**Hand-over after the customer visit: collaborative carton palletizer**

The customer makes end-of-line packing equipment and sells through dealers. It wants a carton palletizer, a collaborative arm on a lift column, for small packers who still stack by hand. Volume is 200 a year.

- **Cartons:** up to 20 kg, footprint 400 x 350 to 600 x 400 mm, 200 to 400 mm high. They stay level and can be turned about the vertical.
- **Pick-up:** from a conveyor 600 mm high, up to 1,200 mm from the column's axis.
- **Pallets:** one on each side, up to 1,200 x 1,200 mm and 150 mm high. The furthest carton centre is 1,500 mm from the column's axis. Finished loads are 2,000 mm high, pallet included, and each carton comes down from 100 mm above its place.
- **Rate:** five cartons a minute.
- **Floor:** at most 2,100 x 1,600 mm, and no wider than 850 mm where the pallets stand. Floor anchors are allowed.
- **Moving it:** at most 650 kg. Dealers lift it from the side with forks 200 mm wide and 70 mm thick, at 450 mm centres.
- **Supply:** single-phase 230 V, 3.5 kW; compressed air at 6 bar.
- **Surroundings:** dusty packing halls, IP54.
- **People:** they work beside it without a fence. Contact forces must follow ISO/TS 15066, and the moving column must leave no finger trap (ISO 13854, 25 mm).
- **Stops:** an emergency stop or power cut must not drop the carton.
- **Tools:** dealers fit their own grippers too, so the arm ends in an ISO 9409-1-50-4-M6 face. A carton gripper is part of the delivery.
- **Service:** dealers want few different arm spares, and all control gear within reach from one side.

The designer's answer:

## What the far corner of the pallet asks

The gripper's cups hang 443 mm under the wrist axis J4, and the tool runs 176 mm beside the plane through the column. A carton centre at 1,500 mm therefore puts J4 √(1,500² − 176²) = 1,490 mm out from the shoulder J2.

- **Bottom layer:** the lowest carton top is at 350 mm, so J4 is at 793 mm. With J2 at 1,401 mm, the arm spans √(1,490² + 608²) = 1,609 mm.
- **Top layer:** 2,000 mm plus 100 mm of approach puts J4 at 2,543 mm.

Links of 825 and 890 mm reach 1,715 mm. At 1,490 mm out they rise 849 mm, so J2 must climb to at least 1,694 mm, a lift of 293 mm. I take 500 mm. The span at the top is then 1,622 mm, 93 mm short of a straight arm.

## Choices that shape the machine

| Question | Chosen | Alternative | Why it loses |
|---|---|---|---|
| Arm axes | Five; J4 keeps the carton level | Six | Another 3.5 kg wrist joint adds 31 N·m at J3: 343 of the motor's 345 |
| | | Four, with levelling rods | Rods and pivots along both links add finger traps |
| Lift position | Column under J1, mast inside the cabinet | Tall mast behind the arm | The shoulder sweeps about 360 mm round J1. Rails and screw beyond that carry the weight on over twice the present 150 mm lever |
| Lift drive | Ball screw of 10 mm lead, 2:1 belt | Servo straight on the screw | A rated 1.7 kN against 1.6 kN of weight leaves almost no margin for continuous work |

## The lift and its finger gap

Column, arm, gripper and carton weigh an estimated 162 kg, or 1.59 kN. The servo gives 3.2 N·m x 2 x 2π / 0.010 m x 0.85 = 3.4 kN. At 2,520 rpm the column moves at 210 mm/s, so the full stroke takes 2.4 s plus ramps.

Two rails stand 220 mm apart, with blocks 290 mm apart in height. J2's peak of 841 N·m plus the weight's 239 N·m (1.59 kN x 0.15 m) loads each block with 1,080 / 0.29 / 2 = 1.9 kN. Stopping J1 at its 700 N·m peak can add 700 / 0.22 / 2 = 1.6 kN.

The hood that carries the energy chain overhangs the cabinet. Parked, it is 9 mm above the roof. The working stroke starts 16 mm higher, which leaves 25 mm. Below that the lift only creeps, while the key switch is held. A sheet sleeve, flush with the column's cap, fills the roof opening over the whole stroke.

## Five joints from three sizes

Each joint is a coaxial stack: frameless motor, strain-wave gear, crossed-roller bearing, brake and two encoders round a hollow shaft. J1 and J2 share the large size but not the gear ratio (100 and 160); J4 and J5 share the small. The medium housing serves J3 and, empty, the elbow.

| Joint | Needed | Rated / peak, N·m |
|---|---|---|
| J1 | Inertia about 90 kg·m² at 1.5 m; 240 N·m gives 2.7 rad/s² | 240 / 700 |
| J2 | Far carton: 31.2 kg x 9.81 x 1.49 = 456, plus about 217 for the arm = 673 | 586 / 841 |
| J3 | Forearm level: 31.2 x 9.81 x 0.89 = 272, plus about 40 = 312 | 281 / 459 |
| J4 | Carton 100 mm off centre: 20; each m/s² of acceleration along the arm adds up to 16 | 52 / 113 |
| J5 | Turning a 20 kg carton, 0.87 kg·m² | 52 / 113 |

The motors can continuously hold J2 at the far carton and J3 with the forearm level: 6.2 x 161 x 0.75 = 749 N·m and 3.8 x 121 x 0.75 = 345 N·m. The gears are the limit. The next sizes need larger housings, which put more weight on the arm. I accept short spells above the average rating and slow J2 as the reach grows.

The arm tubes are Ø120 x 5 and Ø100 x 4 mm. Under 20 kg at full stretch they add 0.9 + 0.3 = 1.2 mm of sag. Gears and bearings add more.

## Holding cardboard

Two bars carry 48 bellows cups of Ø40. The cup field is 345 x 309 mm, so every cup lands on the smallest carton. Twice the carton's weight needs 392 N / 0.0603 m² = 6.5 kPa of vacuum; the rest is margin for leaking cardboard, and how much the ejectors hold on the customer's cartons is to be tested. A bistable valve keeps the ejectors running through a stop or a power cut, while air pressure lasts. The arm lifts only when both bars' vacuum switches report a grip.

## Materials and processes at 200 a year

| Pieces | Material | Process and what it asks |
|---|---|---|
| Base | S235, mainly 6 mm | Laser, fold, weld; pads where 6 mm is too thin for threads |
| Mast, column, carriage | S235 | Sawn tube and laser-cut plate; rail and block seats milled after welding |
| Cabinet | DC01, mainly 2 mm | Laser, fold, weld, powder coat |
| Backplate | Galvanised DX51D, 4 mm | Laser, fold, tap |
| Joint housings, caps | A356 | Sand cast; 400 of each size a year suits patterns, with cored rooms and machined seats |
| Motor cases, collars | 6061-T6 | Turned from tube |
| Output flanges | 7075-T6 | Turned from bar |
| Rotor shafts | 42CrMo4 | Turned, seats ground |
| Arm tubes | 6061-T6 | Cold-drawn, sawn, drilled in a jig |
| Vacuum bars | 6063-T6 | Extruded, so one die gives chamber, slot and screw ports |
| Bar end plates | Acetal; 6061-T6 at the ejectors | Milled |
| Chain's wiper, wiper bar and plug | NBR, 6 mm; foam, 30 mm | Cut from sheet; the plug is slit at each hole, to go round the cables |

Gears, motors, bearings, brakes, encoders, rails, ball screw, cups, ejectors and switchgear are bought.

## Getting power and air to the tool

A 48 V pair and a bus cable climb an enclosed energy chain, enter under J1 and run from drive board to drive board. The hollow shafts have bores of 22 mm, and 12 mm at the wrist. Rubber bushes in each shaft's mouth and in the drive board make the cables twist between them and not at the plugs. Air and the vacuum switches' lead take an outside conduit, held by bands on the tubes.

## Building and servicing it

1. Weld and coat the base; screw on anchor brackets and covers.
2. Fit the backplate and switchgear, then the mast, rails, screw and column.
3. Lower the cabinet, its rear top guard sealed to the roof with a bead of silicone from tie bar to tie bar, over them; add arm plate, chain with its foam plug, wiper bar, front cover with the chain's wiper, and side panels. Fill the panels' 2 mm seams with silicone.
4. Stack each joint from its cap side, on the piece to which its output is screwed.
5. Add upper arm, elbow, forearm, wrist and gripper.

The backplate faces a 934 mm high door on the left side. A joint's drive board comes out once its cap is off. The joint itself does not unbolt as a module, so a gear change means unstacking it.

## Check against the brief

| Target | Verdict |
|---|---|
| 20 kg | The weight alone stays below peak torque: 673 of 841 N·m at J2 with the far carton, 312 of 459 at J3. Acceleration must fit into the rest. J2 exceeds its average rating at far reach, and J3 with the forearm level; cycle means of about 500 and 255 N·m are estimates, to be tested |
| 1,500 mm reach, 2,000 mm load | Met by geometry: spans of 1,609 and 1,622 of 1,715 mm |
| Conveyor 600 mm high, at 1,200 mm | Met by geometry: J4 is √(1,200² − 176²) = 1,187 mm out and at most 158 mm below J2 with the lift low, a span of 1,197 of 1,715 mm |
| Carton level and turned | Met, by J4 and J5, which each turn ±180° |
| Five a minute | To be tested; J2 is slow at the far corner, so the cycle there has to be worked out against 12 s a carton |
| Floor space | Met: 1,905 x 1,400 mm with anchor brackets, 750 mm beside the pallets. The shoulder sweeps 360 mm round J1, so pallets should stand about 30 mm off the base |
| 650 kg | Met on estimate: 510 kg planned, about 552 kg when the pieces are summed, still without the air tank, battery and screw brake; to be weighed |
| Forks | Met: pockets 245 x 90 mm at 452 mm centres |
| 230 V, 3.5 kW | To be tested: joints, lift and controls could draw 4.2 kW together, plus the supplies' losses, so the controller must stagger peaks and keep their sum under 3.5 kW; the model doesn't show that control yet |
| 6 bar air | Not shown: the ejectors are rated at 6 bar, but filter, valve and tubes take some of it. That loss has to be worked out, and the vacuum tested at the pressure left |
| IP54 | To be tested at the cabinet's top, arm, door and vents. The roof's opening alone would leave a 4 mm gap round the chain; the rubber wiper and bar under it leave (100.4 − 100) / 2 = 0.2 mm. A foam plug closes the chain's open end in the hood, and silicone the 2 mm seams beside the side panels. Behind the column the sleeve's wiper would leave 6 − 5 = 1 mm under the roof; a bead of silicone between the rear top guard and the roof closes the way into the cabinet. The wiper will wear on the chain's links |
| Finger gap at the column | 25 mm under the hood in the working stroke, with no margin for welding tolerances. Missed under the flexible conduit: at most 1,186 − 10.5 + 16 − 1,167 = 24.5 mm. The lowest working position must be raised, and set by measuring the gap on each machine; to be tested |
| ISO/TS 15066 | Open: the lift's drive alone can give 8 kN at its peak, and the model has no safety-rated contact sensing yet. That sensing and the permitted speeds have to be worked out before release, then the contact forces tested |
| No dropped carton | Met for stops by the valve, while air pressure lasts. Missed in a power cut: the compressor may stop too; there is no vacuum reservoir and the arm cannot set the carton down, so the holding time is to be tested. Before release it needs an air tank, behind a check valve, to feed the ejectors until the arm and its controls, on a battery, have set the carton down. How long that takes, the tank's volume for the ejectors' air and the battery's size have to be worked out |
| Tool face | Met: ISO 9409-1-50-4-M6, with four M6 threads on a 50 mm circle, a 31.5 mm recess and a 6 mm pin |
| Few arm spares | Met: three joint sizes, with four gear sets, as J1 and J2 differ in ratio |
| Control gear from one side | Met for the switchgear, through the left door with that pallet away; missed for the air valve on the front face and for the isolator and screen at the rear. On the left they would be behind a pallet: may they stay where they are? |

Two further weak spots remain. The lift's only brake is in the servo, so a broken belt would let the column sink: protection against this is missed. Before release the ball screw needs a spring-applied brake of its own, held open only while a sensor sees the screw follow the motor; how far the column sinks before it grips is to be tested. The weight alone asks 1.59 kN x 0.010 m / 2π = 2.5 N·m of it; the torque to stop a sinking column, the brake's seat on the screw and the sensor's place have to be worked out. The tilting capacity of J1's bearing still has to be confirmed from its catalogue. The model does not yet have the screw brake and its sensor, the air tank and its check valve, the battery, the contact sensing or the control that staggers the power peaks.

design.py (build123d, millimetres) builds the pieces and their assembly, and ends with product, the parts list, where each made piece names the folder of its shop programs. Its other words: bodies: what moves as one, the first standing still; joins: how the copies of a body hold; joints: a tree, each at 0 in the pose drawn; stops: copies that meet at the end of a range; couples: gears, screws, belts and cables; cables: drawn only; order: each copy with the way it comes from, and how far; show: about six seconds of the product at work; yearly: how many are made in a year; spec: the ratings, loads, sizes and flows of such a product; drives: what moves each axis; tools: tool points with their payload. Part 1 of 5:

FILE: design.py
"""Five-axis collaborative carton palletizer on a lift column.

The origin is on the floor under the J1 axis; +x points to the crossbeam and the conveyor."""
import math
from types import SimpleNamespace
from typing import NamedTuple

from build123d import *


# ---------------------------------------------------------------- sizes: base
DECK = 150
BASE_T, BASE_BEND, RIB_T = 6, 8, 8
BASE_REAR, BEAM_REAR, BEAM_FRONT = -850, 600, 875
SPINE_W, BEAM_W = 740, 1400
FORK_X, FORK_W, FORK_H = (-337, 115), 245, 90
LEG_WINDOW, LEG_FLOOR, GUIDE_T = 99, 45, 5  # opening for a pull-out leg
ANCHOR_W, ANCHOR_H, ANCHOR_T, ANCHOR_PAD = 72, 70, 10, 20
ANCHOR_BOLTS = [(y, z) for y in (-22, 22) for z in (25, 52)]
ANCHOR_HOLE, ANCHOR_HOLE_X, ANCHOR_CORNER = 18, 43, 8  # M16 floor anchor
BLANK_W, BLANK_H, BLANK_T, BLANK_X, BLANK_Y = 196, 104, 2, 482, 557
BLANK_SCREWS, SENSOR_PITCH, SENSOR_HOLE = (170, 76), (86, 57), 36
MAST_PAD = (60, 330, 20)

# ---------------------------------------------------------------- sizes: cabinet
TOP = 1167
SHEET, SHEET_BEND = 2, 2
CABINET_REAR, CABINET_FRONT, CABINET_W, CORNER = -845, 325, 360, 25
SLOPE_TOP_X, SLOPE_FOOT_Z = -572, 880
SEAM_X, SEAM_GAP = 116, 2
FOOT_W, FOOT_CORNER = 22, 45
FOOT_SCREW_X = {"side": (-795, -465, -140), "panel": (-98, 98), "front": (140, 282)}
PANEL_RETURN = 66
TIE_BAR, TIE_Y, TIE_SCREW_X = (320, 30, 6), 150, (-140, -60, 60, 140)
DOOR_FRONT, DOOR_REAR, DOOR_SILL, DOOR_HEAD, DOOR_KNEE = -227, -783, 188, 1127, (-551, 883)
DOOR_GAP, DOOR_PROUD, DOOR_LAP, DOOR_OPEN = 2.5, 1, 10, 180
DOOR_STEP, DOOR_FOAM = 2.5, 5
HINGE_Z, HINGE_SIZE, HINGE_SCREWS, HINGE_PIN_Y = (301, 936), 50, (16, 15), 5
LOCK_X, LOCK_Z = -722, (269, 725)
STIFFENER, STIFFENER_X = (640, 40, 14), (-290, -660)
VENT, VENT_CUT, SIDE_VENT, REAR_VENT_Z = 149, 125, (-319, 1043), 276
ISOLATOR_Z, INLET_Z, INLET_D = 640, 208, 16
LAMP_X, LAMP_Y = -405, 126
BUTTON_HOLE = 22.5  # IEC 60947-5-1, 22 mm
CONSOLE, CONSOLE_AT, CONSOLE_T, CONSOLE_CORNER = (334, 320), 182, 6, 25  # measured down the slope
SCREEN, SCREEN_CUT, SCREEN_STUDS, SCREEN_AT = (240, 290), (206, 256), (224, 274), 155
BUTTON_AT, BUTTON_Y = 318, (105, 50, 0, -50, -100)
REGULATOR_AT, REGULATOR_SCREWS = (-35, 550), (-17, 17)
VALVE_AT, VALVE_SCREWS, VALVE_LEAD = (45, 550), (-14, 14), (45, 501)  # its lead and outlet pass the wall behind it
BULKHEADS = [(-120, 509), (-120, 448), (120, 448)]
SOCKETS = [(-120, 376), (-120, 327), (-120, 278), (120, 327), (120, 278)]
CONVEYOR_SOCKET = (-120, 198)
CHAIN_NOTCH = (127, 108)
# Backplate, in u = -x and height
BACKPLATE_U, BACKPLATE_TOP, BACKPLATE_Y, BACKPLATE_T, BACKPLATE_LIP = (315, 805), 905, -157, 4, 35
BACKPLATE_FEET = (350, 560, 770)
DUCT_Z, DUCT, RAIL_Z, RAIL_LENGTH = (300, 575, 755), (440, 40, 60), (235, 665), 440

# ---------------------------------------------------------------- sizes: lift
# As drawn the lift is parked on its low buffers. Its working stroke starts at LOWEST, where 25 is left for a finger under all
# that overhangs the cabinet (ISO 13854); below that it only creeps, while the key switch is held.
STROKE, LOWEST, OVERTRAVEL, LEAD = 500, 16, 10, 10
LIFT_END = LOWEST + STROKE + OVERTRAVEL
MAST_FOOT_X, MAST_FOOT_W, MAST_FOOT_T = (-300, 10), 330, 20
MAST_BOLTS = [(x, y) for x in (-272, -25) for y in (-135, -45, 45, 135)]
POST, POST_WALL, POST_CORNER, POST_FRONT, POST_Y, POST_TOP = (100, 60), 10, 12, -137, 110, 1145
RAIL_SEAT, SEAT = 2, 1  # depth of the seats for rails and blocks, milled after welding and straightening
RAIL_SEAT_FOOT = 22  # the rail's seat runs out this far above the mast's foot
RAIL_W, RAIL_H, RAIL_FOOT, RAIL_HOLES, RAIL_PITCH, RAIL_END = 28, 26, 205, 12, 80, 28  # HGR30
BLOCK, BLOCK_BOLTS, BLOCK_Z = (98, 60, 45), 40, (268, 558)  # HGH30CA
CARRIAGE_Z, CARRIAGE_W, CARRIAGE_T = (210, 611), 296, 20
COLUMN, COLUMN_WALL, COLUMN_CORNER, COLUMN_FOOT, COLUMN_CAP_T = 150, 6, 12, 290, 20
SLEEVE_T, SLEEVE_GAP = 1.5, 4  # the sleeve fills the cabinet's opening over the whole stroke
TOP_GUARD, TOP_GUARD_SCREW_X, WIPER_W, WIPER_T = (100, 330, 3), (108, 153), 24, 5
SCREW_X, SCREW_D = -150, 32
NUT_Z, NUT_D, NUT_PCD, NUT_FLANGE = 219, 50, 65, 14  # DIN 69051 form B, 32 x 10
BRACKET_REAR, BRACKET_W, BRACKET_T, BRACKET_BOLT_Y = -192, 140, 40, (-52, -18, 18, 52)
WEB_T, WEB_W = 6, 220
SCREW_PLATE_Z, SCREW_PLATE_T, SCREW_PLATE_FRONT, SCREW_SLOT = 840, 20, -104, 36
SUPPORT_D, SUPPORT_PCD, SUPPORT_FLANGE, SUPPORT_SEAT = 63, 80, 27, 14  # FK25
ALIGN = 1  # play of the nut and the support in their holes: both are set and shimmed true to the rails, then screwed tight
END_FLANGE, END_PILOT, END_CBORE, END_ALIGN = 14, 10, 8.5, 2.5  # FF25; it has this much play, and is screwed tight last, with the nut down
SHELF_Z, SHELF_T, SHELF = 896, 8, (140, 200)
SERVO_X, SERVO_PCD, SERVO_PILOT, SERVO_SLIDE = -329, 90, 70, 4
PULLEY_Z, PULLEY_W, BELT_PITCH, PULLEY_TEETH = 911, 26, 5, (48, 24)
GUARD_X, GUARD_W, GUARD_TOP, GUARD_T, GUARD_FOOT = (-372, -102), 104, 947, 1.5, 20
# Each pair of buffers gives about 2000 N/mm: 5 under the drive's peak force, 7 at full speed. All else stays 9 or more clear.
BUFFER_D, BUFFER_Y = 40, 54
LOW_BUFFER, HIGH_BUFFER = CARRIAGE_Z[0] - DECK - MAST_FOOT_T, SCREW_PLATE_Z - NUT_Z - BRACKET_T - LIFT_END
LIFT_SWITCHES = [(25, NUT_Z + LOWEST - 2), (-25, NUT_Z + LOWEST + 20), (25, NUT_Z + BRACKET_T + LOWEST + STROKE + 2)]
CHAIN_X, CHAIN_R, CHAIN, CHAIN_PITCH, CHAIN_BRACKET, CHAIN_FIXED_Z = 222, 48, (36, 100), 46, 55, 620
# The chain's loop rises half as far as the lift; at the top one link still hangs straight under the fixed end's bracket.
CHAIN_LOOP_Z = CHAIN_FIXED_Z - CHAIN_BRACKET - CHAIN_PITCH - LIFT_END / 2
CHAIN_POST_T, CHAIN_POST_FOOT = 5, 50
CHAIN_PLAY, CHAIN_PLUG, CHAIN_PLUG_Z = 0.2, 30, 1135  # the plug lies in the chain's last link, below the bend of the air tube
CHAIN_LANES = {24: 4, 30: 4.3, 36: 4.3, 12: 4.5, 3: 3, -10: 10}  # y and diameter of each cable and tube in the chain

# ---------------------------------------------------------------- sizes: arm
ARM_PLATE, ARM_PLATE_Z, ARM_PLATE_BOLTS = (190, 220, 30), 1170, (156, 184)  # the plate is shimmed level on the column's cap
SPOOL_PCD, SPOOL_BORE, SPOOL_SPIGOT = 160, 130, 144
HOOD, HOOD_T, HOOD_SCREW_X, HOOD_SCREW_Z = (160, 192, 54), 4, (211, 235), 1184
HOOD_Z = TOP + 9  # underside of the hood, the base box and the base clip
GLAND_X, GLAND_Z, CONDUIT_D = 180, 1200, 21
BASE_BOX, BASE_BOX_X, BASE_CLIP_X = (90, 38, 26), -10, -62
J1_Z, UPPER_ARM, FOREARM = 1283, 825, 890
GAP = 1  # running gap between a housing and what it turns
DRAFT = 1
GASKET = 0.4  # a cap's 0.5 gasket, squeezed
UPPER_TUBE, FORE_TUBE = (120, 5), (100, 4)
BOND = 0.4  # play of a bonded spigot in its cold-drawn tube (EN 754-7); a jig holds both collars square while the epoxy cures
LOWER_COLLAR, UPPER_COLLAR, FORE_COLLAR, COLLAR_D = 22, 32, 22, 150
UPPER_BAND_Z, FORE_BAND_X, BAND_W, BAND_T, CONDUIT_OFF = (1598, 2036), (175, 775), 24, 0.8, 42
PLAY, WIDE_PLAY, PRESS = 0.04, 0.12, 0.04  # on the diameter of a pilot, of a wide spigot, and of a press fit
BOARD_D, BOARD_T, BOARD_PCD, READER_GAP, BOARD_GAP, BOARD_TURN = 78, 1.6, 64, 10, 7, 45
COOLER, COOLER_X, COOLER_GAP = (8, 20), -16, 2.5  # a rib in the cap comes down over the board's transistors
ROTOR_FLOAT = 0.1  # end play of a rotor between its two bearing shoulders, set by a shim
BOARD_HOLE, BOARD_SLOT = 15, 4  # an XT60 plug passes, so the board comes off its cables
# Middles of the drive board's sockets; "hub" leads go through the hollow shaft, "port" leads through the port
BOARD_SOCKETS = {"hub power": (29, 0), "port power": (0, -29), "motor": (-29, 0), "hub bus": (6, 32), "port bus": (17, -9),
                 "encoder": (-9, 30), "brake": (-13.5, -27)}
POWER_PITCH, PHASE_PITCH = 7.2, 5.7


def joint_size(**sizes):
    """One size of joint. Its levels run along the axis from the housing's output face."""
    j = SimpleNamespace(**sizes)
    j.neck_d, j.port_d = j.d - 2, j.d - 3
    j.spline_z = j.flange_t - GAP
    j.roller_z = j.spline_z + j.spline_w
    j.hat_z = j.roller_z + j.roller_w
    j.case_z = j.hat_z + j.hat_t
    j.shoulder_z = j.case_z + j.case_t
    j.head_z = j.shoulder_z + j.shoulder_t
    j.stack_z = j.shoulder_z + 2 + j.turns
    j.plate_z = j.stack_z + j.stack + j.turns + 3
    j.brake_z = j.plate_z + 8
    j.encoder_z = j.brake_z + j.brake_h
    j.reader_z = j.encoder_z + READER_GAP
    j.board_z = j.reader_z + BOARD_T + BOARD_GAP
    j.case_pcd = round((j.case_d + j.stator_d) / 2)
    j.seat, j.bearing_d, j.bearing_w = j.bearing
    j.rotor_seat = j.seat + j.step
    j.journal = j.steady[0]
    return j


LARGE = joint_size(
    d=185, length=229, out=102, port=118, bulge=27, neck=20, edge=10, seam=179, slant=12,
    grooves=7, groove=(6, 4), groove_pitch=12, groove_x=16, cap_screw=(4, 35), cap_grip=27, boss=12,
    wall=6, port_t=20, pilot=90, bolt=6, dowel=(6, 16), inner_bolt=60, outer_bolt=35,
    ring_d=170, outer_pcd=158, inner_pcd=122, split=141, pitch_d=102, spline_d=136,  # size 40 gear
    flange_t=10, spline_w=17, roller_w=30, hat_t=4, case_t=8, shoulder_t=10, inner_seat=48,
    case_d=132, stator_d=115, rotor_d=68, stack=40, turns=9, case_screw=4, brake_d=96, brake_h=26,
    pin=(6, 28), steady=(25, 32, 4), lead_d=3.2, lead_hole=9.5, notch=20, bundle=13,
    bearing=(40, 62, 12), step=6, seal=(38, 50, 7), nose=36, bore=30, tube=(28, 22), disc_d=55)
MEDIUM = joint_size(
    d=158, length=214, out=97, port=95, bulge=25, neck=27, edge=8, seam=172, slant=9,
    grooves=6, groove=(6, 4), groove_pitch=11, groove_x=10, cap_screw=(4, 35), cap_grip=27, boss=12,
    wall=6, port_t=18, pilot=70, bolt=5, dowel=(5, 14), inner_bolt=50, outer_bolt=30,
    ring_d=142, outer_pcd=132, inner_pcd=100, split=117, pitch_d=81, spline_d=112,  # size 32 gear
    flange_t=9, spline_w=14, roller_w=24, hat_t=4, case_t=7, shoulder_t=9, inner_seat=39,
    case_d=110, stator_d=94, rotor_d=58, stack=38, turns=8, case_screw=4, brake_d=84, brake_h=24,
    pin=(5, 24), steady=(25, 32, 4), lead_d=2.8, lead_hole=8.5, notch=18, bundle=12,
    bearing=(40, 52, 7), step=4, seal=(38, 50, 7), nose=36, bore=30, tube=(28, 22), disc_d=55)
SMALL = joint_size(
    d=104, length=168, out=85, port=62, bulge=13, neck=24, edge=6, seam=141, slant=9,
    grooves=4, groove=(4, 3), groove_pitch=8.5, groove_x=13, cap_screw=(3, 20), cap_grip=14, boss=9,
    wall=4.5, port_t=12, pilot=40, bolt=3, dowel=(3, 10), inner_bolt=35, outer_bolt=25,
    ring_d=90, outer_pcd=84, inner_pcd=62, split=74, pitch_d=51, spline_d=70,  # size 20 gear
    flange_t=7, spline_w=9, roller_w=17, hat_t=3, case_t=5, shoulder_t=7, inner_seat=27.5,
    case_d=72, stator_d=60, rotor_d=37, stack=26, turns=5, case_screw=3, brake_d=55, brake_h=19,
    pin=(3, 18), steady=(15, 21, 4), lead_d=2, lead_hole=7, notch=11, bundle=10,
    bearing=(25, 37, 7), step=3, seal=(24, 34, 5), nose=23, bore=20, tube=(18, 12), disc_d=44)
RING_BOLTS = 12
CAP_ANGLES = (30, 130)  # of the cap's screws: beside the port, and on the bulge

J2_Z = J1_Z + LARGE.out
J3_Z = J2_Z + UPPER_ARM
UPPER_Y = LARGE.port + GAP + LARGE.out
FORE_Y = UPPER_Y - MEDIUM.out - GAP - MEDIUM.port
TOOL_Y = FORE_Y + SMALL.out + GAP + SMALL.port

# ---------------------------------------------------------------- sizes: gripper
TOOL_FLANGE_H = 45
TOOL_D, TOOL_PCD, TOOL_RECESS = 63, 50, 31.5  # ISO 9409-1-50-4-M6
STEM_D, STEM_H, STEM_FLANGE, STEM_PCD, STEM_SPIGOT = 38, 186, 8, 27, 12
STEM_BORE, STEM_DOWEL = (25, 160), (4, 12)
STEM_CLAMPS, HOSE_X = (62, 138), 35
BRIDGE, BRIDGE_SCREW_X = (124, 212, 18), 52
BRIDGE_POCKET = (80, 15, 63)  # diameter, depth and y, from below
BAR, BAR_Y, BAR_WALL, BAR_FLOOR = (326, 130, 52), 91, 3, 5
BAR_SIDE, BAR_HAUNCH, CUP_LAND = 5, 1.5, 15  # side wall, fill in the roof's corners, and width of the thick floor above a row of cups
BAR_SCREWS, END_T, END_GASKET, EJECTOR_D, EJECTOR_Z = (120, 32), 16, 0.8, 22, 21
END_POCKET = (10, 5)  # width and depth of the screw heads' pockets, which are open to the sides
CUP_D, CUP_H, CUP_PITCH, CUP_ROWS, CUP_COLUMNS = 40, 56, 43.5, 3, 8
G18 = (9.73, 0.907)  # G1/8: diameter and pitch

# ---------------------------------------------------------------- screws and holes
PITCH = {3: 0.5, 4: 0.7, 5: 0.8, 6: 1, 8: 1.25, 10: 1.5, 12: 1.75, 16: 2}
CLEAR = {3: 3.4, 4: 4.5, 5: 5.5, 6: 6.6, 8: 9, 10: 11, 12: 13.5, 16: 17.5}
HEAD = {3: 5.5, 4: 7, 5: 8.5, 6: 10, 8: 13, 10: 16, 12: 18, 16: 24}
KEY = {3: 2.5, 4: 3, 5: 4, 6: 5, 8: 6, 10: 8, 12: 10, 16: 14}
UP = (Align.CENTER, Align.CENTER, Align.MIN)


class Holes(NamedTuple):
    """Like holes, sunk into a face against its normal."""
    face: Plane
    at: list
    d: float
    depth: float
    kind: str = "drilled"  # or tapped, reamed, flat (a counterbore) or sunk (with a countersink)
    blind: bool = False
    pitch: float = 0
    sink: float = 0
    point: float = 140

    @property
    def core(self):
        return round(self.d - self.pitch, 1) if self.kind == "tapped" else self.d - 0.5 * (self.kind == "reamed" and self.d >= 13)

    @property
    def drilled(self):
        return self.depth + self.blind * {"tapped": 2 * self.pitch, "reamed": 1}.get(self.kind, 0)

    def places(self, lift=0):
        return [self.face.location * Pos(x, y, lift) for x, y in self.at]


def tapped(face, at, m, depth, blind=False, pitch=0):
    return Holes(face, at, m, depth, "tapped", blind, pitch or PITCH[m])


def clearance(face, at, m, depth):
    return Holes(face, at, CLEAR[m], depth)


def facing(origin, normal, across):
    return Plane(origin=origin, z_dir=normal, x_dir=across)


def level(z):
    return Plane.XY.offset(z)


def underside(z):
    return facing((0, 0, z), (0, 0, -1), (1, 0, 0))


def polar(r, degrees):
    return r * math.cos(math.radians(degrees)), r * math.sin(math.radians(degrees))


def circle_of(pcd, count, start=None):
    return [polar(pcd / 2, (180 / count if start is None else start) + k * 360 / count) for k in range(count)]


def corners(w, h, x=0, y=0):
    return [(x + a * w / 2, y + b * h / 2) for a, b in ((-1, -1), (1, -1), (1, 1), (-1, 1))]


# ---------------------------------------------------------------- features, used inside a BuildPart
def outline(plane, points, radius=0):
    if sum(a[0] * b[1] - a[1] * b[0] for a, b in zip(points, [*points[1:], points[0]])) < 0:
        points = points[::-1]
    with BuildSketch(plane) as sketch:
        Polygon(*points, align=None)
        if radius:
            fillet(sketch.vertices(), radius)
    return sketch.sketch


def rounded(plane, w, h, radius=0, at=((0, 0),)):
    with BuildSketch(plane) as sketch:
        with Locations(*at):
            RectangleRounded(w, h, radius) if radius else Rectangle(w, h)
    return sketch.sketch


def discs(plane, d, at=((0, 0),)):
    with BuildSketch(plane) as sketch:
        with Locations(*at):
            Circle(d / 2)
    return sketch.sketch


def hexagon(plane, flats):
    with BuildSketch(plane) as sketch:
        RegularPolygon(flats / 2, 6, major_radius=False)
    return sketch.sketch


def strip(plane, path, t, radius):
    """Section of bent sheet: path is one of its faces, and the metal lies to the left."""
    near = [Vector(p) for p in path]
    ways = [(b - a).normalized() for a, b in zip(near, near[1:])]
    left = [Vector(-w.Y, w.X) for w in ways]
    far = [p + (m + n) * (t / (1 + m.dot(n))) for p, m, n in zip(near, left[:1] + left, left + left[-1:])]
    with BuildSketch(plane) as sketch:
        Polygon(*near, *far[::-1], align=None)
        for p, q, a, b in zip(near[1:], far[1:], ways, ways[1:]):
            outer, inner = (p, q) if a.cross(b).Z > 0 else (q, p)
            fillet(sketch.vertices().sort_by_distance(outer)[0], radius + t)
            fillet(sketch.vertices().sort_by_distance(inner)[0], radius)
    return sketch.sketch


def stepped(*steps):
    """(r, z) points of a run of diameters, given as z, d, z, d, ... z."""
    return [(d / 2, z) for z0, d, z1 in zip(steps[::2], steps[1::2], steps[2::2]) for z in (z0, z1)]


def half_section(outside, inside=None, broken=0.5):
    """Closes an outside and a bore, both listed upward, and chamfers the square outer corners."""
    ring = outside + (inside or [(0, outside[0][1]), (0, outside[-1][1])])[::-1]
    points = []
    for a, p, b in zip(ring[-1:] + ring, ring, ring[1:] + ring[:1]):
        before, after = Vector(p) - Vector(a), Vector(b) - Vector(p)
        if broken and p[0] and before.cross(after).Z > 0.99 * before.length * after.length:
            shortest = min(before.length, after.length)
            c = shortest if shortest < 0.7 else min(broken, 0.6 * shortest)
            points += [tuple(Vector(p) + way.normalized() * s)[:2] for way, s in ((before, -c), (after, c)) if c < way.length]
        else:
            points.append(p)
    return points


def turn(points, mode=Mode.ADD):
    revolve(outline(Plane.XZ, points), Axis.Z, mode=mode)


def block(x0, x1, y0, y1, z0, z1, mode=Mode.ADD):
    with Locations(((x0 + x1) / 2, (y0 + y1) / 2, (z0 + z1) / 2)):
        Box(abs(x1 - x0), abs(y1 - y0), abs(z1 - z0), mode=mode)


def drill(*patterns):
    for h in patterns:
        r, core = h.d / 2, h.core / 2
        above = 12 if h.kind == "flat" else 0
        wall = [(h.sink / 2, 0), (r, r - h.sink / 2)] if h.sink else [(r, above)]
        wall.append((r, -h.depth))
        if h.blind and h.kind != "flat":
            wall += [(core, -h.depth)] * (core < r) + [(core, -h.drilled)] * (h.drilled > h.depth)
        tip = -h.drilled - core * math.tan(math.radians(90 - h.point / 2)) * (h.blind and h.kind != "flat")
        with BuildPart(mode=Mode.PRIVATE) as cutter:
            turn([(0, above), *wall, (0, tip)])
        with Locations(*h.places()):
            add(cutter.part, mode=Mode.SUBTRACT)


def revolved(points, *patterns):
    with BuildPart() as piece:
        turn(points)
        drill(*patterns)
    return piece.part


def flat_plate(sketch, t, *patterns):
    with BuildPart() as piece:
        extrude(sketch, t)
        drill(*patterns)
    return piece.part


def ring(outer, inner, z0, z1, broken=0):
    return revolved(half_section(stepped(z0, outer, z1), stepped(z0, inner, z1), broken))


# ================================================================ base
SPINE_IN, BEAM_IN, UNDER_DECK = SPINE_W - 2 * BASE_T, BEAM_FRONT - BEAM_REAR - 2 * BASE_T, DECK - BASE_T
RIB_X = [BASE_REAR, *(x for fork in FORK_X for x in (fork - RIB_T, fork + FORK_W))]
FLOOR_X = [(RIB_X[0] + RIB_T, RIB_X[1]), (RIB_X[2] + RIB_T, RIB_X[3]), (RIB_X[4] + RIB_T, BEAM_REAR)]
FOOT_Y = CABINET_W / 2 + FOOT_W - 10
CHAIN_POST_X = CHAIN_X - 2 * CHAIN_R - CHAIN[0] / 2
CHAIN_POST_FEET = [(CHAIN_POST_X + 27, y) for y in (-30, 30)]
CABINET_FEET = [(x, s * FOOT_Y) for xs in FOOT_SCREW_X.values() for x in xs for s in (-1, 1)]
BACKPLATE_SCREWS = [(-u, BACKPLATE_Y + 20) for u in BACKPLATE_FEET]
SPINE_SIDES = [facing((BLANK_X, s * SPINE_W / 2, DECK / 2), (0, s, 0), (-s, 0, 0)) for s in (-1, 1)]
BEAM_BACKS = [facing((BEAM_REAR, s * BLANK_Y, DECK / 2), (-1, 0, 0), (0, -1, 0)) for s in (-1, 1)]
SPINE_HOLES = [tapped(level(DECK), CABINET_FEET + BACKPLATE_SCREWS + CHAIN_POST_FEET, 6, BASE_T),
               *(tapped(face, corners(*BLANK_SCREWS), 5, BASE_T) for face in SPINE_SIDES)]
BEAM_HOLES = [tapped(face, corners(*BLANK_SCREWS), 5, BASE_T) for face in BEAM_BACKS]
MAST_PAD_HOLES = tapped(level(MAST_PAD[2]), [(0, y) for x, y in MAST_BOLTS[:4]], 16, MAST_PAD[2])
ANCHOR_PAD_HOLES = tapped(level(ANCHOR_PAD), ANCHOR_BOLTS, 10, ANCHOR_PAD)
ANCHOR_HOLES = [clearance(Plane.YZ.offset(ANCHOR_T), ANCHOR_BOLTS, 10, ANCHOR_T),
                Holes(level(ANCHOR_T), [(ANCHOR_HOLE_X, 0)], ANCHOR_HOLE, ANCHOR_T)]


def channel(plane, a, b):
    return strip(plane, [(b, 0), (b, DECK), (a, DECK), (a, 0)], BASE_T, BASE_BEND)


def make_spine():
    with BuildPart() as spine:
        extrude(channel(Plane.YZ.offset(BASE_REAR), -SPINE_W / 2, SPINE_W / 2), BEAM_REAR - BASE_REAR)
        for x in FORK_X:
            block(x, x + FORK_W, -SPINE_W, SPINE_W, 0, FORK_H, Mode.SUBTRACT)
        drill(*SPINE_HOLES, clearance(level(DECK), MAST_BOLTS, 16, BASE_T))
        drill(*(Holes(face, [(0, 0)], SENSOR_HOLE + 4, BASE_T) for face in SPINE_SIDES))
    return spine.part


def make_crossbeam():
    with BuildPart() as beam:
        extrude(channel(Plane.XZ, BEAM_REAR, BEAM_FRONT), BEAM_W / 2, both=True)
        drill(*BEAM_HOLES, *(Holes(face, [(0, 0)], SENSOR_HOLE + 4, BASE_T) for face in BEAM_BACKS))
    return beam.part


def make_rib():
    with BuildPart() as rib:
        with BuildSketch() as sketch:
            Rectangle(SPINE_IN, UNDER_DECK, align=(Align.CENTER, Align.MIN))
            fillet(sketch.vertices().group_by(Axis.Y)[-1], BASE_BEND)
        extrude(amount=RIB_T)
    return rib.part


def floor_plate(length, width):
    """Closes a bay of the base from below, with a drain hole at each side"""
    drains = Holes(level(BASE_T), [(length / 2, s * width / 4) for s in (-1, 1)], 60, BASE_T)
    return flat_plate(rounded(Plane.XY, length, width, at=[(length / 2, 0)]), BASE_T, drains)


def make_rear_floor():
    return floor_plate(FLOOR_X[0][1] - FLOOR_X[0][0], SPINE_IN)


def make_middle_floor():
    return floor_plate(FLOOR_X[1][1] - FLOOR_X[1][0], SPINE_IN)


def make_front_floor():
    return floor_plate(FLOOR_X[2][1] - FLOOR_X[2][0], SPINE_IN)


def make_fork_roof():
    return floor_plate(FORK_W, SPINE_IN)


def make_beam_floor():
    return floor_plate(BEAM_IN, BEAM_W - 2 * BASE_T)


def make_beam_end():
    window = BEAM_IN - LEG_WINDOW
    with BuildPart() as end:
        with BuildSketch() as sketch:
            Polygon((0, 0), (BEAM_IN, 0), (BEAM_IN, LEG_FLOOR), (window, LEG_FLOOR), (window, UNDER_DECK), (0, UNDER_DECK), align=None)
            fillet(sketch.vertices().sort_by_distance((0, UNDER_DECK))[0], BASE_BEND)
        extrude(amount=BASE_T)
    return end.part


def make_leg_guide():
    """Floor and wall of the tunnel for the optional pull-out legs."""
    with BuildPart() as guide:
        path = [(0, 0), (-LEG_WINDOW, 0), (-LEG_WINDOW, UNDER_DECK - LEG_FLOOR)]
        extrude(strip(Plane.XZ, path, GUIDE_T, GUIDE_T), BEAM_W / 2 - BASE_T, both=True)
    return guide.part


def make_mast_pad():
    return flat_plate(rounded(Plane.XY, *MAST_PAD[:2]), MAST_PAD[2], MAST_PAD_HOLES)


def make_anchor_pad():
    return flat_plate(rounded(Plane.XY, ANCHOR_W, ANCHOR_H, at=[(0, ANCHOR_H / 2)]), ANCHOR_PAD, ANCHOR_PAD_HOLES)


def make_anchor_bracket():
    h, t = ANCHOR_H, ANCHOR_T
    with BuildPart() as bracket:
        extrude(outline(Plane.XZ, [(0, 0), (h, 0), (h, t), (t, t), (t, h), (0, h)]), ANCHOR_W / 2, both=True)
        fillet(bracket.edges().filter_by(Axis.Z).group_by(Axis.X)[-1], ANCHOR_CORNER)
        drill(*ANCHOR_HOLES)
    return bracket.part


def make_blanking_plate():
    """Seat for a pallet sensor, with its knock-out still in."""
    with BuildPart() as plate:
        with BuildSketch():
            RectangleRounded(BLANK_W, BLANK_H, 4)
            for start in (10, 190):
                SlotArc(CenterArc((0, 0), SENSOR_HOLE / 2, start, 160), BLANK_T, mode=Mode.SUBTRACT)
        extrude(amount=BLANK_T)
        drill(clearance(level(BLANK_T), corners(*BLANK_SCREWS), 5, BLANK_T), clearance(level(BLANK_T), corners(*SENSOR_PITCH), 8, BLANK_T))
    return plate.part


# ================================================================ cabinet
SIDE_Y, SIDE_REAR = CABINET_W / 2, CABINET_REAR + CORNER
SLOPE_ANGLE = math.atan2(TOP - SLOPE_FOOT_Z, SLOPE_TOP_X - CABINET_REAR)
SLOPE = facing((SLOPE_TOP_X, 0, TOP), (-math.sin(SLOPE_ANGLE), 0, math.cos(SLOPE_ANGLE)), (-math.cos(SLOPE_ANGLE), 0, -math.sin(SLOPE_ANGLE)))
REAR = facing((CABINET_REAR, 0, 0), (-1, 0, 0), (0, -1, 0))
FRONT = Plane.YZ.offset(CABINET_FRONT)
RIGHT = Plane.XZ.offset(SIDE_Y)
LEFT = facing((0, SIDE_Y, 0), (0, 1, 0), (-1, 0, 0))  # its x is -x
DOOR_FACE = LEFT.offset(DOOR_PROUD)
SHELL_FRONT = -SEAM_X - SEAM_GAP / 2
REAR_W = CABINET_W - 2 * CORNER - 2 * SHEET * math.sqrt(0.5)
BUTTONS = [(BUTTON_AT, -y) for y in BUTTON_Y]
SCREEN_HOLES = corners(*SCREEN_STUDS, x=SCREEN_AT)
LAMPS = [(LAMP_X, s * LAMP_Y) for s in (-1, 1)]
LOCKS = [(-LOCK_X, z) for z in LOCK_Z]
HINGE_HOLES = {leaf: [(-DOOR_FRONT + leaf * HINGE_SCREWS[0], z + s * HINGE_SCREWS[1]) for z in HINGE_Z for s in (-1, 1)] for leaf in (-1, 1)}
FRONT_SCREWS = [(y + s, z + 45) for (y, z), screws in ((REGULATOR_AT, REGULATOR_SCREWS), (VALVE_AT, VALVE_SCREWS)) for s in screws]
TIE_BAR_HOLES = tapped(level(TIE_BAR[2]), [(x, 0) for x in TIE_SCREW_X] + [(s * x, 0) for x in TOP_GUARD_SCREW_X for s in (-1, 1)], 5, TIE_BAR[2])
TIE_Z, TOP_GUARD_SCREWS = TOP - SHEET - TIE_BAR[2], [(x, s * TIE_Y) for x in TOP_GUARD_SCREW_X for s in (-1, 1)]


def slope_z(x):
    return SLOPE_FOOT_Z + (x - CABINET_REAR) * math.tan(SLOPE_ANGLE)


def corner_face(side):
    """The chamfer between the rear and one side; its x points to the rear on the left side."""
    return facing((CABINET_REAR + CORNER / 2, side * (SIDE_Y - CORNER / 2), 0), (-1, side, 0), (-side, -1, 0))


def door_outline(grow):
    """The door's opening in the left side, grown all round."""
    (knee_x, knee_z), slant = DOOR_KNEE, math.atan2(DOOR_HEAD - DOOR_KNEE[1], DOOR_KNEE[0] - DOOR_REAR)
    return [(-DOOR_FRONT - grow, DOOR_SILL - grow), (-DOOR_REAR + grow, DOOR_SILL - grow),
            (-DOOR_REAR + grow, knee_z + grow * math.tan(math.pi / 4 - slant / 2)),
            (-knee_x + grow * math.tan(slant / 2), DOOR_HEAD + grow), (-DOOR_FRONT - grow, DOOR_HEAD + grow)]


def side_sheet():
    """The right side before its openings: wall, rear chamfer and foot."""
    bend_top, flat_x = slope_z(SIDE_REAR) - 2, SIDE_REAR + 4
    half = CORNER * math.sqrt(0.5)
    with BuildPart() as side:
        plan = [(CABINET_REAR, -SIDE_Y + CORNER), (SIDE_REAR, -SIDE_Y), (flat_x, -SIDE_Y)]
        extrude(strip(level(DECK + 6), plan, SHEET, SHEET_BEND), bend_top - DECK - 6)
        extrude(outline(corner_face(-1), [(-half, SLOPE_FOOT_Z), (half - 3, bend_top), (-half, bend_top)]), -SHEET, mode=Mode.SUBTRACT)
        wall = [(flat_x, DECK + 6), (SHELL_FRONT, DECK + 6), (SHELL_FRONT, TOP), (SLOPE_TOP_X, TOP), (flat_x, slope_z(flat_x))]
        extrude(outline(RIGHT, wall), -SHEET)
        foot = [(-SIDE_Y - FOOT_W, DECK + SHEET), (-SIDE_Y, DECK + SHEET), (-SIDE_Y, DECK + 6.5)][::-1]
        extrude(strip(Plane.YZ.offset(flat_x), foot, SHEET, SHEET_BEND), SHELL_FRONT - flat_x)
        drill(clearance(level(DECK + SHEET), [(x, -FOOT_Y) for x in FOOT_SCREW_X["side"]], 6, SHEET))
        drill(Holes(corner_face(-1), [(0, INLET_Z)], INLET_D, SHEET))
    return side.part


def make_right_side():
    with BuildPart() as side:
        add(side_sheet())
        extrude(rounded(RIGHT, VENT_CUT, VENT_CUT, at=[SIDE_VENT]), -SHEET, mode=Mode.SUBTRACT)
    return side.part


def make_left_side():
    sheet = mirror(side_sheet(), Plane.XZ)
    with BuildPart() as side:
        add(sheet)
        extrude(outline(LEFT, door_outline(0), 2), -SHEET, mode=Mode.SUBTRACT)
        drill(clearance(LEFT, HINGE_HOLES[-1], 4, SHEET))
    return side.part


def make_roof():
    """Rear wall, slope and top in one strip, welded between the sides."""
    inner, knee = SIDE_Y - SHEET, (SLOPE_TOP_X - CABINET_REAR) / math.cos(SLOPE_ANGLE)
    run = (inner - REAR_W / 2) / math.cos(SLOPE_ANGLE)
    upper, lower = (SLOPE.from_local_coords((s, 0)) for s in (20, knee - 3))
    with BuildPart() as roof:
        extrude(strip(Plane.XZ, [(SHELL_FRONT, TOP), (SLOPE_TOP_X, TOP), (upper.X, upper.Z)], SHEET, SHEET_BEND), inner, both=True)
        extrude(outline(SLOPE, [(20, -inner), (knee - 3 - run, -inner), (knee - 3, -REAR_W / 2),
                                (knee - 3, REAR_W / 2), (knee - 3 - run, inner), (20, inner)]), -SHEET)
        extrude(strip(Plane.XZ, [(lower.X, lower.Z), (CABINET_REAR, SLOPE_FOOT_Z), (CABINET_REAR, DECK)], SHEET, SHEET_BEND), REAR_W / 2, both=True)
        extrude(rounded(SLOPE, *SCREEN_CUT, at=[(SCREEN_AT, 0)]), -SHEET, mode=Mode.SUBTRACT)
        extrude(rounded(REAR, VENT_CUT, VENT_CUT, at=[(0, REAR_VENT_Z)]), -SHEET, mode=Mode.SUBTRACT)
        drill(Holes(SLOPE, BUTTONS, BUTTON_HOLE, SHEET), clearance(SLOPE, SCREEN_HOLES, 4, SHEET),
              Holes(level(TOP), LAMPS, BUTTON_HOLE, SHEET), Holes(REAR, [(0, ISOLATOR_Z)], BUTTON_HOLE, SHEET),
              clearance(level(TOP), [(TIE_SCREW_X[0], s * TIE_Y) for s in (-1, 1)], 5, SHEET))
    return roof.part


def make_console():
    with BuildPart() as console:
        extrude(rounded(Plane.XY, *CONSOLE, CONSOLE_CORNER, [(CONSOLE_AT, 0)]), CONSOLE_T)
        extrude(rounded(Plane.XY, *SCREEN_CUT, at=[(SCREEN_AT, 0)]), CONSOLE_T, mode=Mode.SUBTRACT)
        drill(Holes(level(CONSOLE_T), BUTTONS, BUTTON_HOLE, CONSOLE_T), clearance(level(CONSOLE_T), SCREEN_HOLES, 4, CONSOLE_T))
    return console.part


def door_ring(outer, inner, t, *patterns):
    with BuildPart() as piece:
        extrude(outline(Plane.XY, door_outline(outer), 2), t)
        extrude(outline(Plane.XY, door_outline(inner), 2), t, mode=Mode.SUBTRACT)
        drill(*patterns)
    return piece.part


def make_door_spacer():
    """Sets the frame back, to give the seal its depth"""
    return door_ring(26, 0, DOOR_STEP, clearance(level(DOOR_STEP), HINGE_HOLES[-1], 4, DOOR_STEP))


def make_door_frame():
    """Spot welded behind the spacer, as a landing for the seal"""
    return door_ring(26, -DOOR_LAP, SHEET, clearance(level(SHEET), HINGE_HOLES[-1], 4, SHEET))


def make_door_seal():
    """Soft polyurethane foam, drawn at its free 5; the door squeezes it to 3.5 with 10 kPa, 180 N in all"""
    return door_ring(-DOOR_GAP - 0.5, 0.5 - DOOR_LAP, DOOR_FOAM)


def make_door():
    return flat_plate(outline(Plane.XY, door_outline(-DOOR_GAP), 2), SHEET,
                      clearance(level(SHEET), HINGE_HOLES[1], 4, SHEET), Holes(level(SHEET), LOCKS, BUTTON_HOLE, SHEET))


def make_stiffener():
    """A hat section, spot welded inside the door and the side panels"""
    length, w, h = STIFFENER
    with BuildPart() as hat:
        path = [(-w / 2 - 16, 0), (-w / 2, 0), (-w / 2, h), (w / 2, h), (w / 2, 0), (w / 2 + 16, 0)]
        extrude(strip(Plane.XZ, path, 1.5, 1.5), length / 2, both=True)
    return hat.part


def make_side_panel():
    with BuildPart() as panel:
        path = [(-SIDE_Y + PANEL_RETURN, TOP), (-SIDE_Y, TOP), (-SIDE_Y, DECK + SHEET), (-SIDE_Y - FOOT_W, DECK + SHEET)]
        extrude(strip(Plane.YZ, path, SHEET, SHEET_BEND), SEAM_X - SEAM_GAP / 2, both=True)
        drill(clearance(level(DECK + SHEET), [(x, -FOOT_Y) for x in FOOT_SCREW_X["panel"]], 6, SHEET),
              clearance(level(TOP), [(x, -TIE_Y) for x in TIE_SCREW_X[1:3]], 5, SHEET))
    return panel.part


def front_plan(inset):
    """Plan of the front cover's outer face, or of a line further in."""
    x, y, c = CABINET_FRONT - inset, SIDE_Y - inset, CORNER - inset * (2 - math.sqrt(2))
    return [(-SHELL_FRONT, -y), (x - c, -y), (x, c - y), (x, y - c), (x - c, y), (-SHELL_FRONT, y)]


def make_front_cover():
    with BuildPart() as cover:
        extrude(strip(level(DECK + SHEET), front_plan(0), SHEET, SHEET_BEND), TOP - DECK - SHEET)
        drill(Holes(FRONT, BULKHEADS, 16.5, SHEET), Holes(FRONT, SOCKETS, 12.5, SHEET),
              Holes(FRONT, [CONVEYOR_SOCKET], 20.5, SHEET), clearance(FRONT, FRONT_SCREWS, 4, SHEET),
              Holes(FRONT, [VALVE_AT, VALVE_LEAD], INLET_D, SHEET))
    return cover.part


def make_front_foot():
    with BuildPart() as foot:
        with BuildSketch() as sketch:
            with Locations((-SHELL_FRONT, 0)):
                Rectangle(CABINET_FRONT + SHELL_FRONT + FOOT_W, CABINET_W + 2 * FOOT_W, align=(Align.MIN, Align.CENTER))
            fillet(sketch.vertices().group_by(Axis.X)[-1], FOOT_CORNER)
            Polygon(*front_plan(12), align=None, mode=Mode.SUBTRACT)
        extrude(amount=SHEET)
        drill(clearance(level(SHEET), [(x, s * FOOT_Y) for x in FOOT_SCREW_X["front"] for s in (-1, 1)], 6, SHEET))
    return foot.part


def make_front_top():
    with BuildPart() as top:
        with BuildSketch() as sketch:
            Polygon(*front_plan(SHEET), align=None)
            fillet([v for v in sketch.vertices() if v.X > CABINET_FRONT - 2 * CORNER], SHEET_BEND)
            with Locations((-SHELL_FRONT, 0)):
                RectangleRounded(2 * CHAIN_NOTCH[0], CHAIN_NOTCH[1], 3, mode=Mode.SUBTRACT)
        extrude(amount=SHEET)
        drill(clearance(level(SHEET), [(TIE_SCREW_X[3], s * TIE_Y) for s in (-1, 1)], 5, SHEET))
    return top.part


def make_tie_bar():
    return flat_plate(rounded(Plane.XY, *TIE_BAR[:2]), TIE_BAR[2], TIE_BAR_HOLES)


# Switchgear on the backplate: middle (u, height), then width, height and depth
PLATE_FACE = facing((0, BACKPLATE_Y, 0), (0, 1, 0), (-1, 0, 0))
PLATE_U = sum(BACKPLATE_U) / 2
SCREWED = {"Joint supply": ((640, 437), (278, 178, 64)), "Lift drive": ((455, 437), (60, 170, 130)),
           "Braking resistor": ((400, 437), (34, 165, 60)), "Mains filter": ((358, 437), (36, 120, 50)),
           "Controller": ((600, 836), (200, 84, 70))}
CLIPPED = {"Breaker": ((760, RAIL_Z[1]), (36, 82, 70)), "Contactor": ((715, RAIL_Z[1]), (45, 80, 90)),
           "Safety relay": ((620, RAIL_Z[1]), (45, 100, 112)), "Arm breaker": ((577, RAIL_Z[1]), (36, 82, 70)),
           "Control supply": ((525, RAIL_Z[1]), (63, 120, 110)), "PLC": ((422, RAIL_Z[1]), (140, 90, 75)),
           "Terminal row": ((600, RAIL_Z[0]), (300, 52, 45))}
CONTACTOR_PITCH = 48
GEAR = SCREWED | CLIPPED | {"Second contactor": ((CLIPPED["Contactor"][0][0] - CONTACTOR_PITCH, RAIL_Z[1]), CLIPPED["Contactor"][1])}
METAL_CASED = ("Joint supply", "Mains filter", "Control supply")
CABLE_HOLDERS = [(-132, 230), (132, 230)]


def ears(size):
    w, h, _ = size
    return corners(w - 20, h + 14) if w > 100 else [(0, -h / 2 - 7), (0, h / 2 + 7)]


PLATE_SCREWS = [(u + a, z + b) for (u, z), size in SCREWED.values() for a, b in ears(size)]
RAIL_SCREWS = [(PLATE_U + s * (RAIL_LENGTH / 2 - 12), z) for z in RAIL_Z + DUCT_Z for s in (-1, 1)]
BACKPLATE_HOLES = [tapped(PLATE_FACE, PLATE_SCREWS + RAIL_SCREWS, 4, BACKPLATE_T)]

def make_backplate():
    (u0, u1), t, lip = BACKPLATE_U, BACKPLATE_T, BACKPLATE_LIP
    with BuildPart() as plate:
        plan = [(-u1, BACKPLATE_Y + lip), (-u1, BACKPLATE_Y - t), (-u0, BACKPLATE_Y - t), (-u0, BACKPLATE_Y + lip)]
        extrude(strip(level(DECK + 12), plan, t, t), BACKPLATE_TOP - DECK - 12)
        foot = [(BACKPLATE_Y - t, DECK + 13), (BACKPLATE_Y - t, DECK), (BACKPLATE_Y + lip, DECK)]
        extrude(strip(Plane.YZ.offset(-u1 + 10), foot, t, t), u1 - u0 - 20)
        drill(*BACKPLATE_HOLES, clearance(level(DECK + t), BACKPLATE_SCREWS, 6, t))
    return plate.part


# ================================================================ lift
MAST_Z = DECK + MAST_FOOT_T
POST_REAR = POST_FRONT - POST[0]
RAIL_X = POST_FRONT - RAIL_SEAT
CARRIAGE_X = -COLUMN / 2 - CARRIAGE_T
BETWEEN_POSTS = 2 * POST_Y - POST[1]
COLUMN_TOP = ARM_PLATE_Z - COLUMN_CAP_T
RAIL_BOLT_Z = [RAIL_FOOT + RAIL_END + k * RAIL_PITCH for k in range(RAIL_HOLES)]
NUT_BOLTS = [polar(NUT_PCD / 2, a) for a in (45, 90, 135, 225, 270, 315)]
LOW_BUFFERS = [(CARRIAGE_X + CARRIAGE_T / 2, s * POST_Y) for s in (-1, 1)]
HIGH_BUFFERS = [(0, s * BUFFER_Y) for s in (-1, 1)]
END_BEARING, END_SEAT, END_BORE, END_SHOULDER, END_FLOAT = (25, 52, 15), 52.02, 44, 2.5, 1.5  # its outer ring floats
END_BOLTS = circle_of(SUPPORT_PCD, 4)
MAST_FOOT_HOLES = [clearance(level(MAST_FOOT_T), MAST_BOLTS, 16, MAST_FOOT_T), tapped(level(MAST_FOOT_T), LOW_BUFFERS, 8, MAST_FOOT_T),
                   tapped(level(MAST_FOOT_T), [(SCREW_X + x, y) for x, y in END_BOLTS], 6, MAST_FOOT_T)]
POST_HOLES = tapped(Plane.YZ.offset(POST[0] / 2 - RAIL_SEAT), [(0, z - MAST_Z) for z in RAIL_BOLT_Z], 8, POST_WALL - RAIL_SEAT)
POST_VENT = Holes(Plane.YZ.offset(POST[0] / 2), [(0, 12)], 6, POST_WALL)
WEB_SLOTS = [(y, z - MAST_Z) for y, z in LIFT_SWITCHES]
SCREW_PLATE_HOLES = [tapped(level(SCREW_PLATE_T), circle_of(SUPPORT_PCD, 4) + HIGH_BUFFERS, 8, SCREW_PLATE_T)]
BLOCK_HOLES = [p for y in (-POST_Y, POST_Y) for z in BLOCK_Z for p in corners(BLOCK_BOLTS, BLOCK_BOLTS, y, z - CARRIAGE_Z[0])]
CARRIAGE_HOLES = [clearance(level(CARRIAGE_T), BLOCK_HOLES, 8, CARRIAGE_T),
                  clearance(level(CARRIAGE_T), [(y, NUT_Z + BRACKET_T / 2 - CARRIAGE_Z[0]) for y in BRACKET_BOLT_Y], 10, CARRIAGE_T)]
BRACKET_HOLES = [tapped(underside(0), NUT_BOLTS, 8, 19, True),
                 tapped(Plane.YZ.offset(CARRIAGE_X - SCREW_X), [(y, BRACKET_T / 2) for y in BRACKET_BOLT_Y], 10, 18, True)]
COLUMN_CAP_HOLES = tapped(level(COLUMN_CAP_T), corners(*ARM_PLATE_BOLTS), 12, COLUMN_CAP_T)
GUARD_SCREWS = [(x, s * (GUARD_W / 2 + GUARD_FOOT - 8)) for x in (-345, -260) for s in (-1, 1)]
SHELF_HOLES = tapped(level(SHELF_T), [(x - SERVO_X, y) for x, y in GUARD_SCREWS], 5, SHELF_T)
CHAIN_FIXING = [(y, CHAIN_FIXED_Z - 15) for y in (-30, 30)]
CHAIN_POST_HOLES = tapped(Plane.YZ.offset(CHAIN_POST_X), CHAIN_FIXING, 5, CHAIN_POST_T)


def make_mast_foot():
    x0, x1 = MAST_FOOT_X
    with BuildPart() as foot:
        extrude(rounded(Plane.XY, x1 - x0, MAST_FOOT_W, 10, [((x0 + x1) / 2, 0)]), MAST_FOOT_T)
        extrude(discs(Plane.XY, SUPPORT_D + END_ALIGN, [(SCREW_X, 0)]), MAST_FOOT_T, mode=Mode.SUBTRACT)
        drill(*MAST_FOOT_HOLES)
    return foot.part


def box_tube(w, h, wall, corner, length):
    extrude(rounded(Plane.XY, w, h, corner), length)
    extrude(rounded(Plane.XY, w - 2 * wall, h - 2 * wall, corner - wall), length, mode=Mode.SUBTRACT)


def make_post():
    with BuildPart() as post:
        box_tube(*POST, POST_WALL, POST_CORNER, POST_TOP - MAST_Z)
        seat = rounded(Plane.YZ.offset(POST[0] / 2), RAIL_W + 0.1, POST_TOP, 9, [(0, RAIL_SEAT_FOOT + POST_TOP / 2)])
        extrude(seat, -RAIL_SEAT, mode=Mode.SUBTRACT)
        drill(POST_HOLES, POST_VENT)
    return post.part


def make_mast_web():
    """The switches are set in its slots, 4 up or down."""
    with BuildPart() as web:
        with BuildSketch():
            Rectangle(WEB_W, SHELF_Z - MAST_Z, align=(Align.CENTER, Align.MIN))
            with Locations(*WEB_SLOTS):
                SlotCenterToCenter(8, 12.5, rotation=90, mode=Mode.SUBTRACT)
        extrude(amount=WEB_T)
    return web.part


def make_mast_cap():
    return flat_plate(rounded(Plane.XY, POST[0] - 10, 2 * POST_Y + POST[1] - 10, 7), 10)


def make_screw_plate():
    """Carries the ball screw's fixed bearing; the screw comes in through the slot."""
    x0, x1 = POST_REAR - SCREW_X, SCREW_PLATE_FRONT - SCREW_X
    with BuildPart() as plate:
        with BuildSketch():
            with Locations(((x0 + x1) / 2, 0)):
                Rectangle(x1 - x0, BETWEEN_POSTS)
            Circle((SUPPORT_D + ALIGN) / 2, mode=Mode.SUBTRACT)
            Rectangle(x1, SCREW_SLOT, align=(Align.MIN, Align.CENTER), mode=Mode.SUBTRACT)
        extrude(amount=SCREW_PLATE_T)
        drill(*SCREW_PLATE_HOLES)
    return plate.part


def make_motor_shelf():
    """The servo slides in its slots to tension the belt."""
    with BuildPart() as shelf:
        with BuildSketch() as sketch:
            with Locations((POST_REAR - SERVO_X, 0)):
                Rectangle(*SHELF, align=(Align.MAX, Align.CENTER))
            fillet(sketch.vertices().group_by(Axis.X)[0], 15)
            SlotCenterToCenter(SERVO_SLIDE, SERVO_PILOT + 0.5, mode=Mode.SUBTRACT)
            with Locations(*circle_of(SERVO_PCD, 4)):
                SlotCenterToCenter(SERVO_SLIDE, 7, mode=Mode.SUBTRACT)
        extrude(amount=SHELF_T)
        drill(SHELF_HOLES)
    return shelf.part


def make_belt_guard():
    """Stands on the motor shelf, and reaches down to the screw plate between the posts."""
    (x0, x1), w, t, top = GUARD_X, GUARD_W / 2, GUARD_T, GUARD_TOP
    shelf, floor, relief = SHELF_Z + SHELF_T, SCREW_PLATE_Z + SCREW_PLATE_T + 4, 2 * t + 1
    rear, foot = Plane.YZ.offset(x0 + relief), [(w + GUARD_FOOT, shelf + t), (w, shelf + t), (w, shelf + 7)]
    with BuildPart() as guard:
        extrude(strip(rear, [(w, floor), (w, top), (-w, top), (-w, floor)], t, t), x1 - x0 - 2 * relief)
        block(x0, POST_REAR + 2, -GUARD_W, GUARD_W, floor, shelf + 6, Mode.SUBTRACT)
        for path in (foot, [(-y, z) for y, z in foot[::-1]]):
            extrude(strip(rear, path, t, t), POST_REAR - 2 - x0 - relief)
        extrude(strip(Plane.XZ, [(x1, floor), (x1, top), (x0, top), (x0, shelf + 2)], t, t), w - relief, both=True)
        drill(clearance(level(shelf + t), GUARD_SCREWS, 5, t))
    return guard.part


def make_carriage():
    h = CARRIAGE_Z[1] - CARRIAGE_Z[0]
    with BuildPart() as carriage:
        extrude(rounded(Plane.XY, CARRIAGE_W, h, 6, [(0, h / 2)]), CARRIAGE_T)
        for s in (-1, 1):
            block(s * (POST_Y - BLOCK[1] / 2 - 0.1), s * CARRIAGE_W, 0, h, 0, SEAT, Mode.SUBTRACT)
        drill(*CARRIAGE_HOLES)
    return carriage.part


def make_column():
    with BuildPart() as column:
        box_tube(COLUMN, COLUMN, COLUMN_WALL, COLUMN_CORNER, COLUMN_TOP - COLUMN_FOOT)
    return column.part


def make_column_cap():
    return flat_plate(rounded(Plane.XY, *ARM_PLATE[:2], 6), COLUMN_CAP_T, COLUMN_CAP_HOLES)


def make_column_sleeve():
    """Two halves, flush with the column's cap and the arm plate, so that no edge runs into the cabinet's opening."""
    x, y = ARM_PLATE[0] / 2, ARM_PLATE[1] / 2
    with BuildPart() as half:
        extrude(strip(Plane.XY, [(0, -y), (x, -y), (x, y), (0, y)], SLEEVE_T, 2), COLUMN_TOP - CARRIAGE_Z[1])
    return half.part


def make_top_guard():
    """Under the tie bars: one closes the opening behind the sleeve, the other between sleeve and chain."""
    length, w, t = TOP_GUARD
    tips = [(TIE_SCREW_X[-1], s * TIE_Y) for s in (-1, 1)]  # room for the ends of the tie bars' own screws
    return flat_plate(rounded(Plane.XY, length, w, 3, [(ARM_PLATE[0] / 2 + SLEEVE_GAP + length / 2, 0)]), t, clearance(level(t), TOP_GUARD_SCREWS + tips, 5, t))


def make_sleeve_wiper():
    """Keeps dust and drips out of the gap round the sleeve."""
    length, w = (size + 0.4 for size in ARM_PLATE[:2])
    with BuildPart() as wiper:
        extrude(rounded(Plane.XY, length + 2 * WIPER_W, w + 2 * WIPER_W, 6), WIPER_T)
        extrude(rounded(Plane.XY, length, w, 3), WIPER_T, mode=Mode.SUBTRACT)
    return wiper.part


def make_chain_wiper():
    """Under the front cover's top; open to the rear, so that the cover slides on round the chain."""
    x, y = (size / 2 + CHAIN_PLAY for size in CHAIN)
    far_x, far_y = x + WIPER_W, y + WIPER_W
    return flat_plate(outline(Plane.XY, [(-x, -far_y), (far_x, -far_y), (far_x, far_y), (-x, far_y), (-x, y), (x, y), (x, -y), (-x, -y)]), TIE_BAR[2])


def make_wiper_bar():
    """Closes the gap behind the chain, and the one between top guard and roof."""
    length = CHAIN_X - CHAIN[0] / 2 - CHAIN_PLAY - TIE_BAR[0] / 2
    return flat_plate(rounded(Plane.XY, length, TOP_GUARD[1], at=[(length / 2, 0)]), TIE_BAR[2])


def make_chain_plug():
    """Closes the chain's upper end; it is slit at each hole, to go round the cables."""
    holes = [Holes(level(CHAIN_PLUG), [(0, y)], d, CHAIN_PLUG) for y, d in CHAIN_LANES.items()]
    return flat_plate(rounded(Plane.XY, CHAIN[0] - 8, CHAIN[1] - 16), CHAIN_PLUG, *holes)


def make_nut_bracket():
    with BuildPart() as bracket:
        block(BRACKET_REAR - SCREW_X, CARRIAGE_X - SCREW_X, -BRACKET_W / 2, BRACKET_W / 2, 0, BRACKET_T)
        Cylinder((NUT_D + ALIGN) / 2, BRACKET_T, align=UP, mode=Mode.SUBTRACT)
        chamfer(bracket.edges().filter_by(GeomType.CIRCLE), 0.5)
        drill(*BRACKET_HOLES)
    return bracket.part


def make_chain_post():
    with BuildPart() as post:
        back = CHAIN_POST_X - CHAIN_POST_T
        path = [(back, CHAIN_FIXED_Z), (back, DECK), (back + CHAIN_POST_FOOT, DECK)]
        extrude(strip(Plane.XZ, path, CHAIN_POST_T, CHAIN_POST_T), CHAIN[1] / 2, both=True)
        drill(CHAIN_POST_HOLES, clearance(level(DECK + CHAIN_POST_T), CHAIN_POST_FEET, 6, CHAIN_POST_T))
    return post.part


# ================================================================ arm plate, spool and chain hood
PLATE_L, PLATE_W, PLATE_T = ARM_PLATE
SPOOL_Z = ARM_PLATE_Z + PLATE_T
SPOOL_H = J1_Z - GAP - SPOOL_Z
SPOOL_BOLTS = circle_of(SPOOL_PCD, 8)
SPOOL_DOWELS = circle_of(SPOOL_PCD, 2, 0)
PLATE_BORE, PLATE_RECESS, CABLE_WAY_Z = 70, 4, 15
PLATE_FRONT = Plane.YZ.offset(PLATE_L / 2)
PLATE_LEFT = facing((0, PLATE_W / 2, 0), (0, 1, 0), (-1, 0, 0))
PLATE_RIGHT = Plane.XZ.offset(PLATE_W / 2)
HOOD_FIXING = [(y, 17) for y in (-68, 68)]
ARM_PLATE_HOLES = {
    "top": [clearance(level(PLATE_T), corners(*ARM_PLATE_BOLTS), 12, PLATE_T), clearance(level(PLATE_T), SPOOL_BOLTS, 10, PLATE_T),
            Holes(level(PLATE_T), SPOOL_DOWELS, 6, 8, "reamed", True)],
    "under": [Holes(underside(0), SPOOL_BOLTS, 17.5, 11, "flat", True)],
    "edge": [tapped(PLATE_FRONT, HOOD_FIXING, 6, 11, True), tapped(PLATE_RIGHT, [(BASE_CLIP_X, 15)], 6, 11, True),
             tapped(PLATE_LEFT, [(-BASE_BOX_X + s * 36, 12) for s in (-1, 1)], 4, 9, True),
             Holes(PLATE_LEFT, [(0, CABLE_WAY_Z)], 16, PLATE_W / 2 - PLATE_BORE / 2 + 3)]}
HOOD_X = PLATE_L / 2
HOOD_SOCKET, HOOD_EXIT, HOOD_EXIT_D = (25, 1201), (140, 1194), 20
TOOL_SOCKET, HOOD_PLATE = (56, 32), (174, 46, 1.5)
HOOD_PLATE_Z = HOOD_Z + HOOD_PLATE[1] / 2
HOOD_PLATE_SCREWS = corners(HOOD_PLATE[0] - 12, HOOD_PLATE[1] - 10, y=HOOD_PLATE_Z)
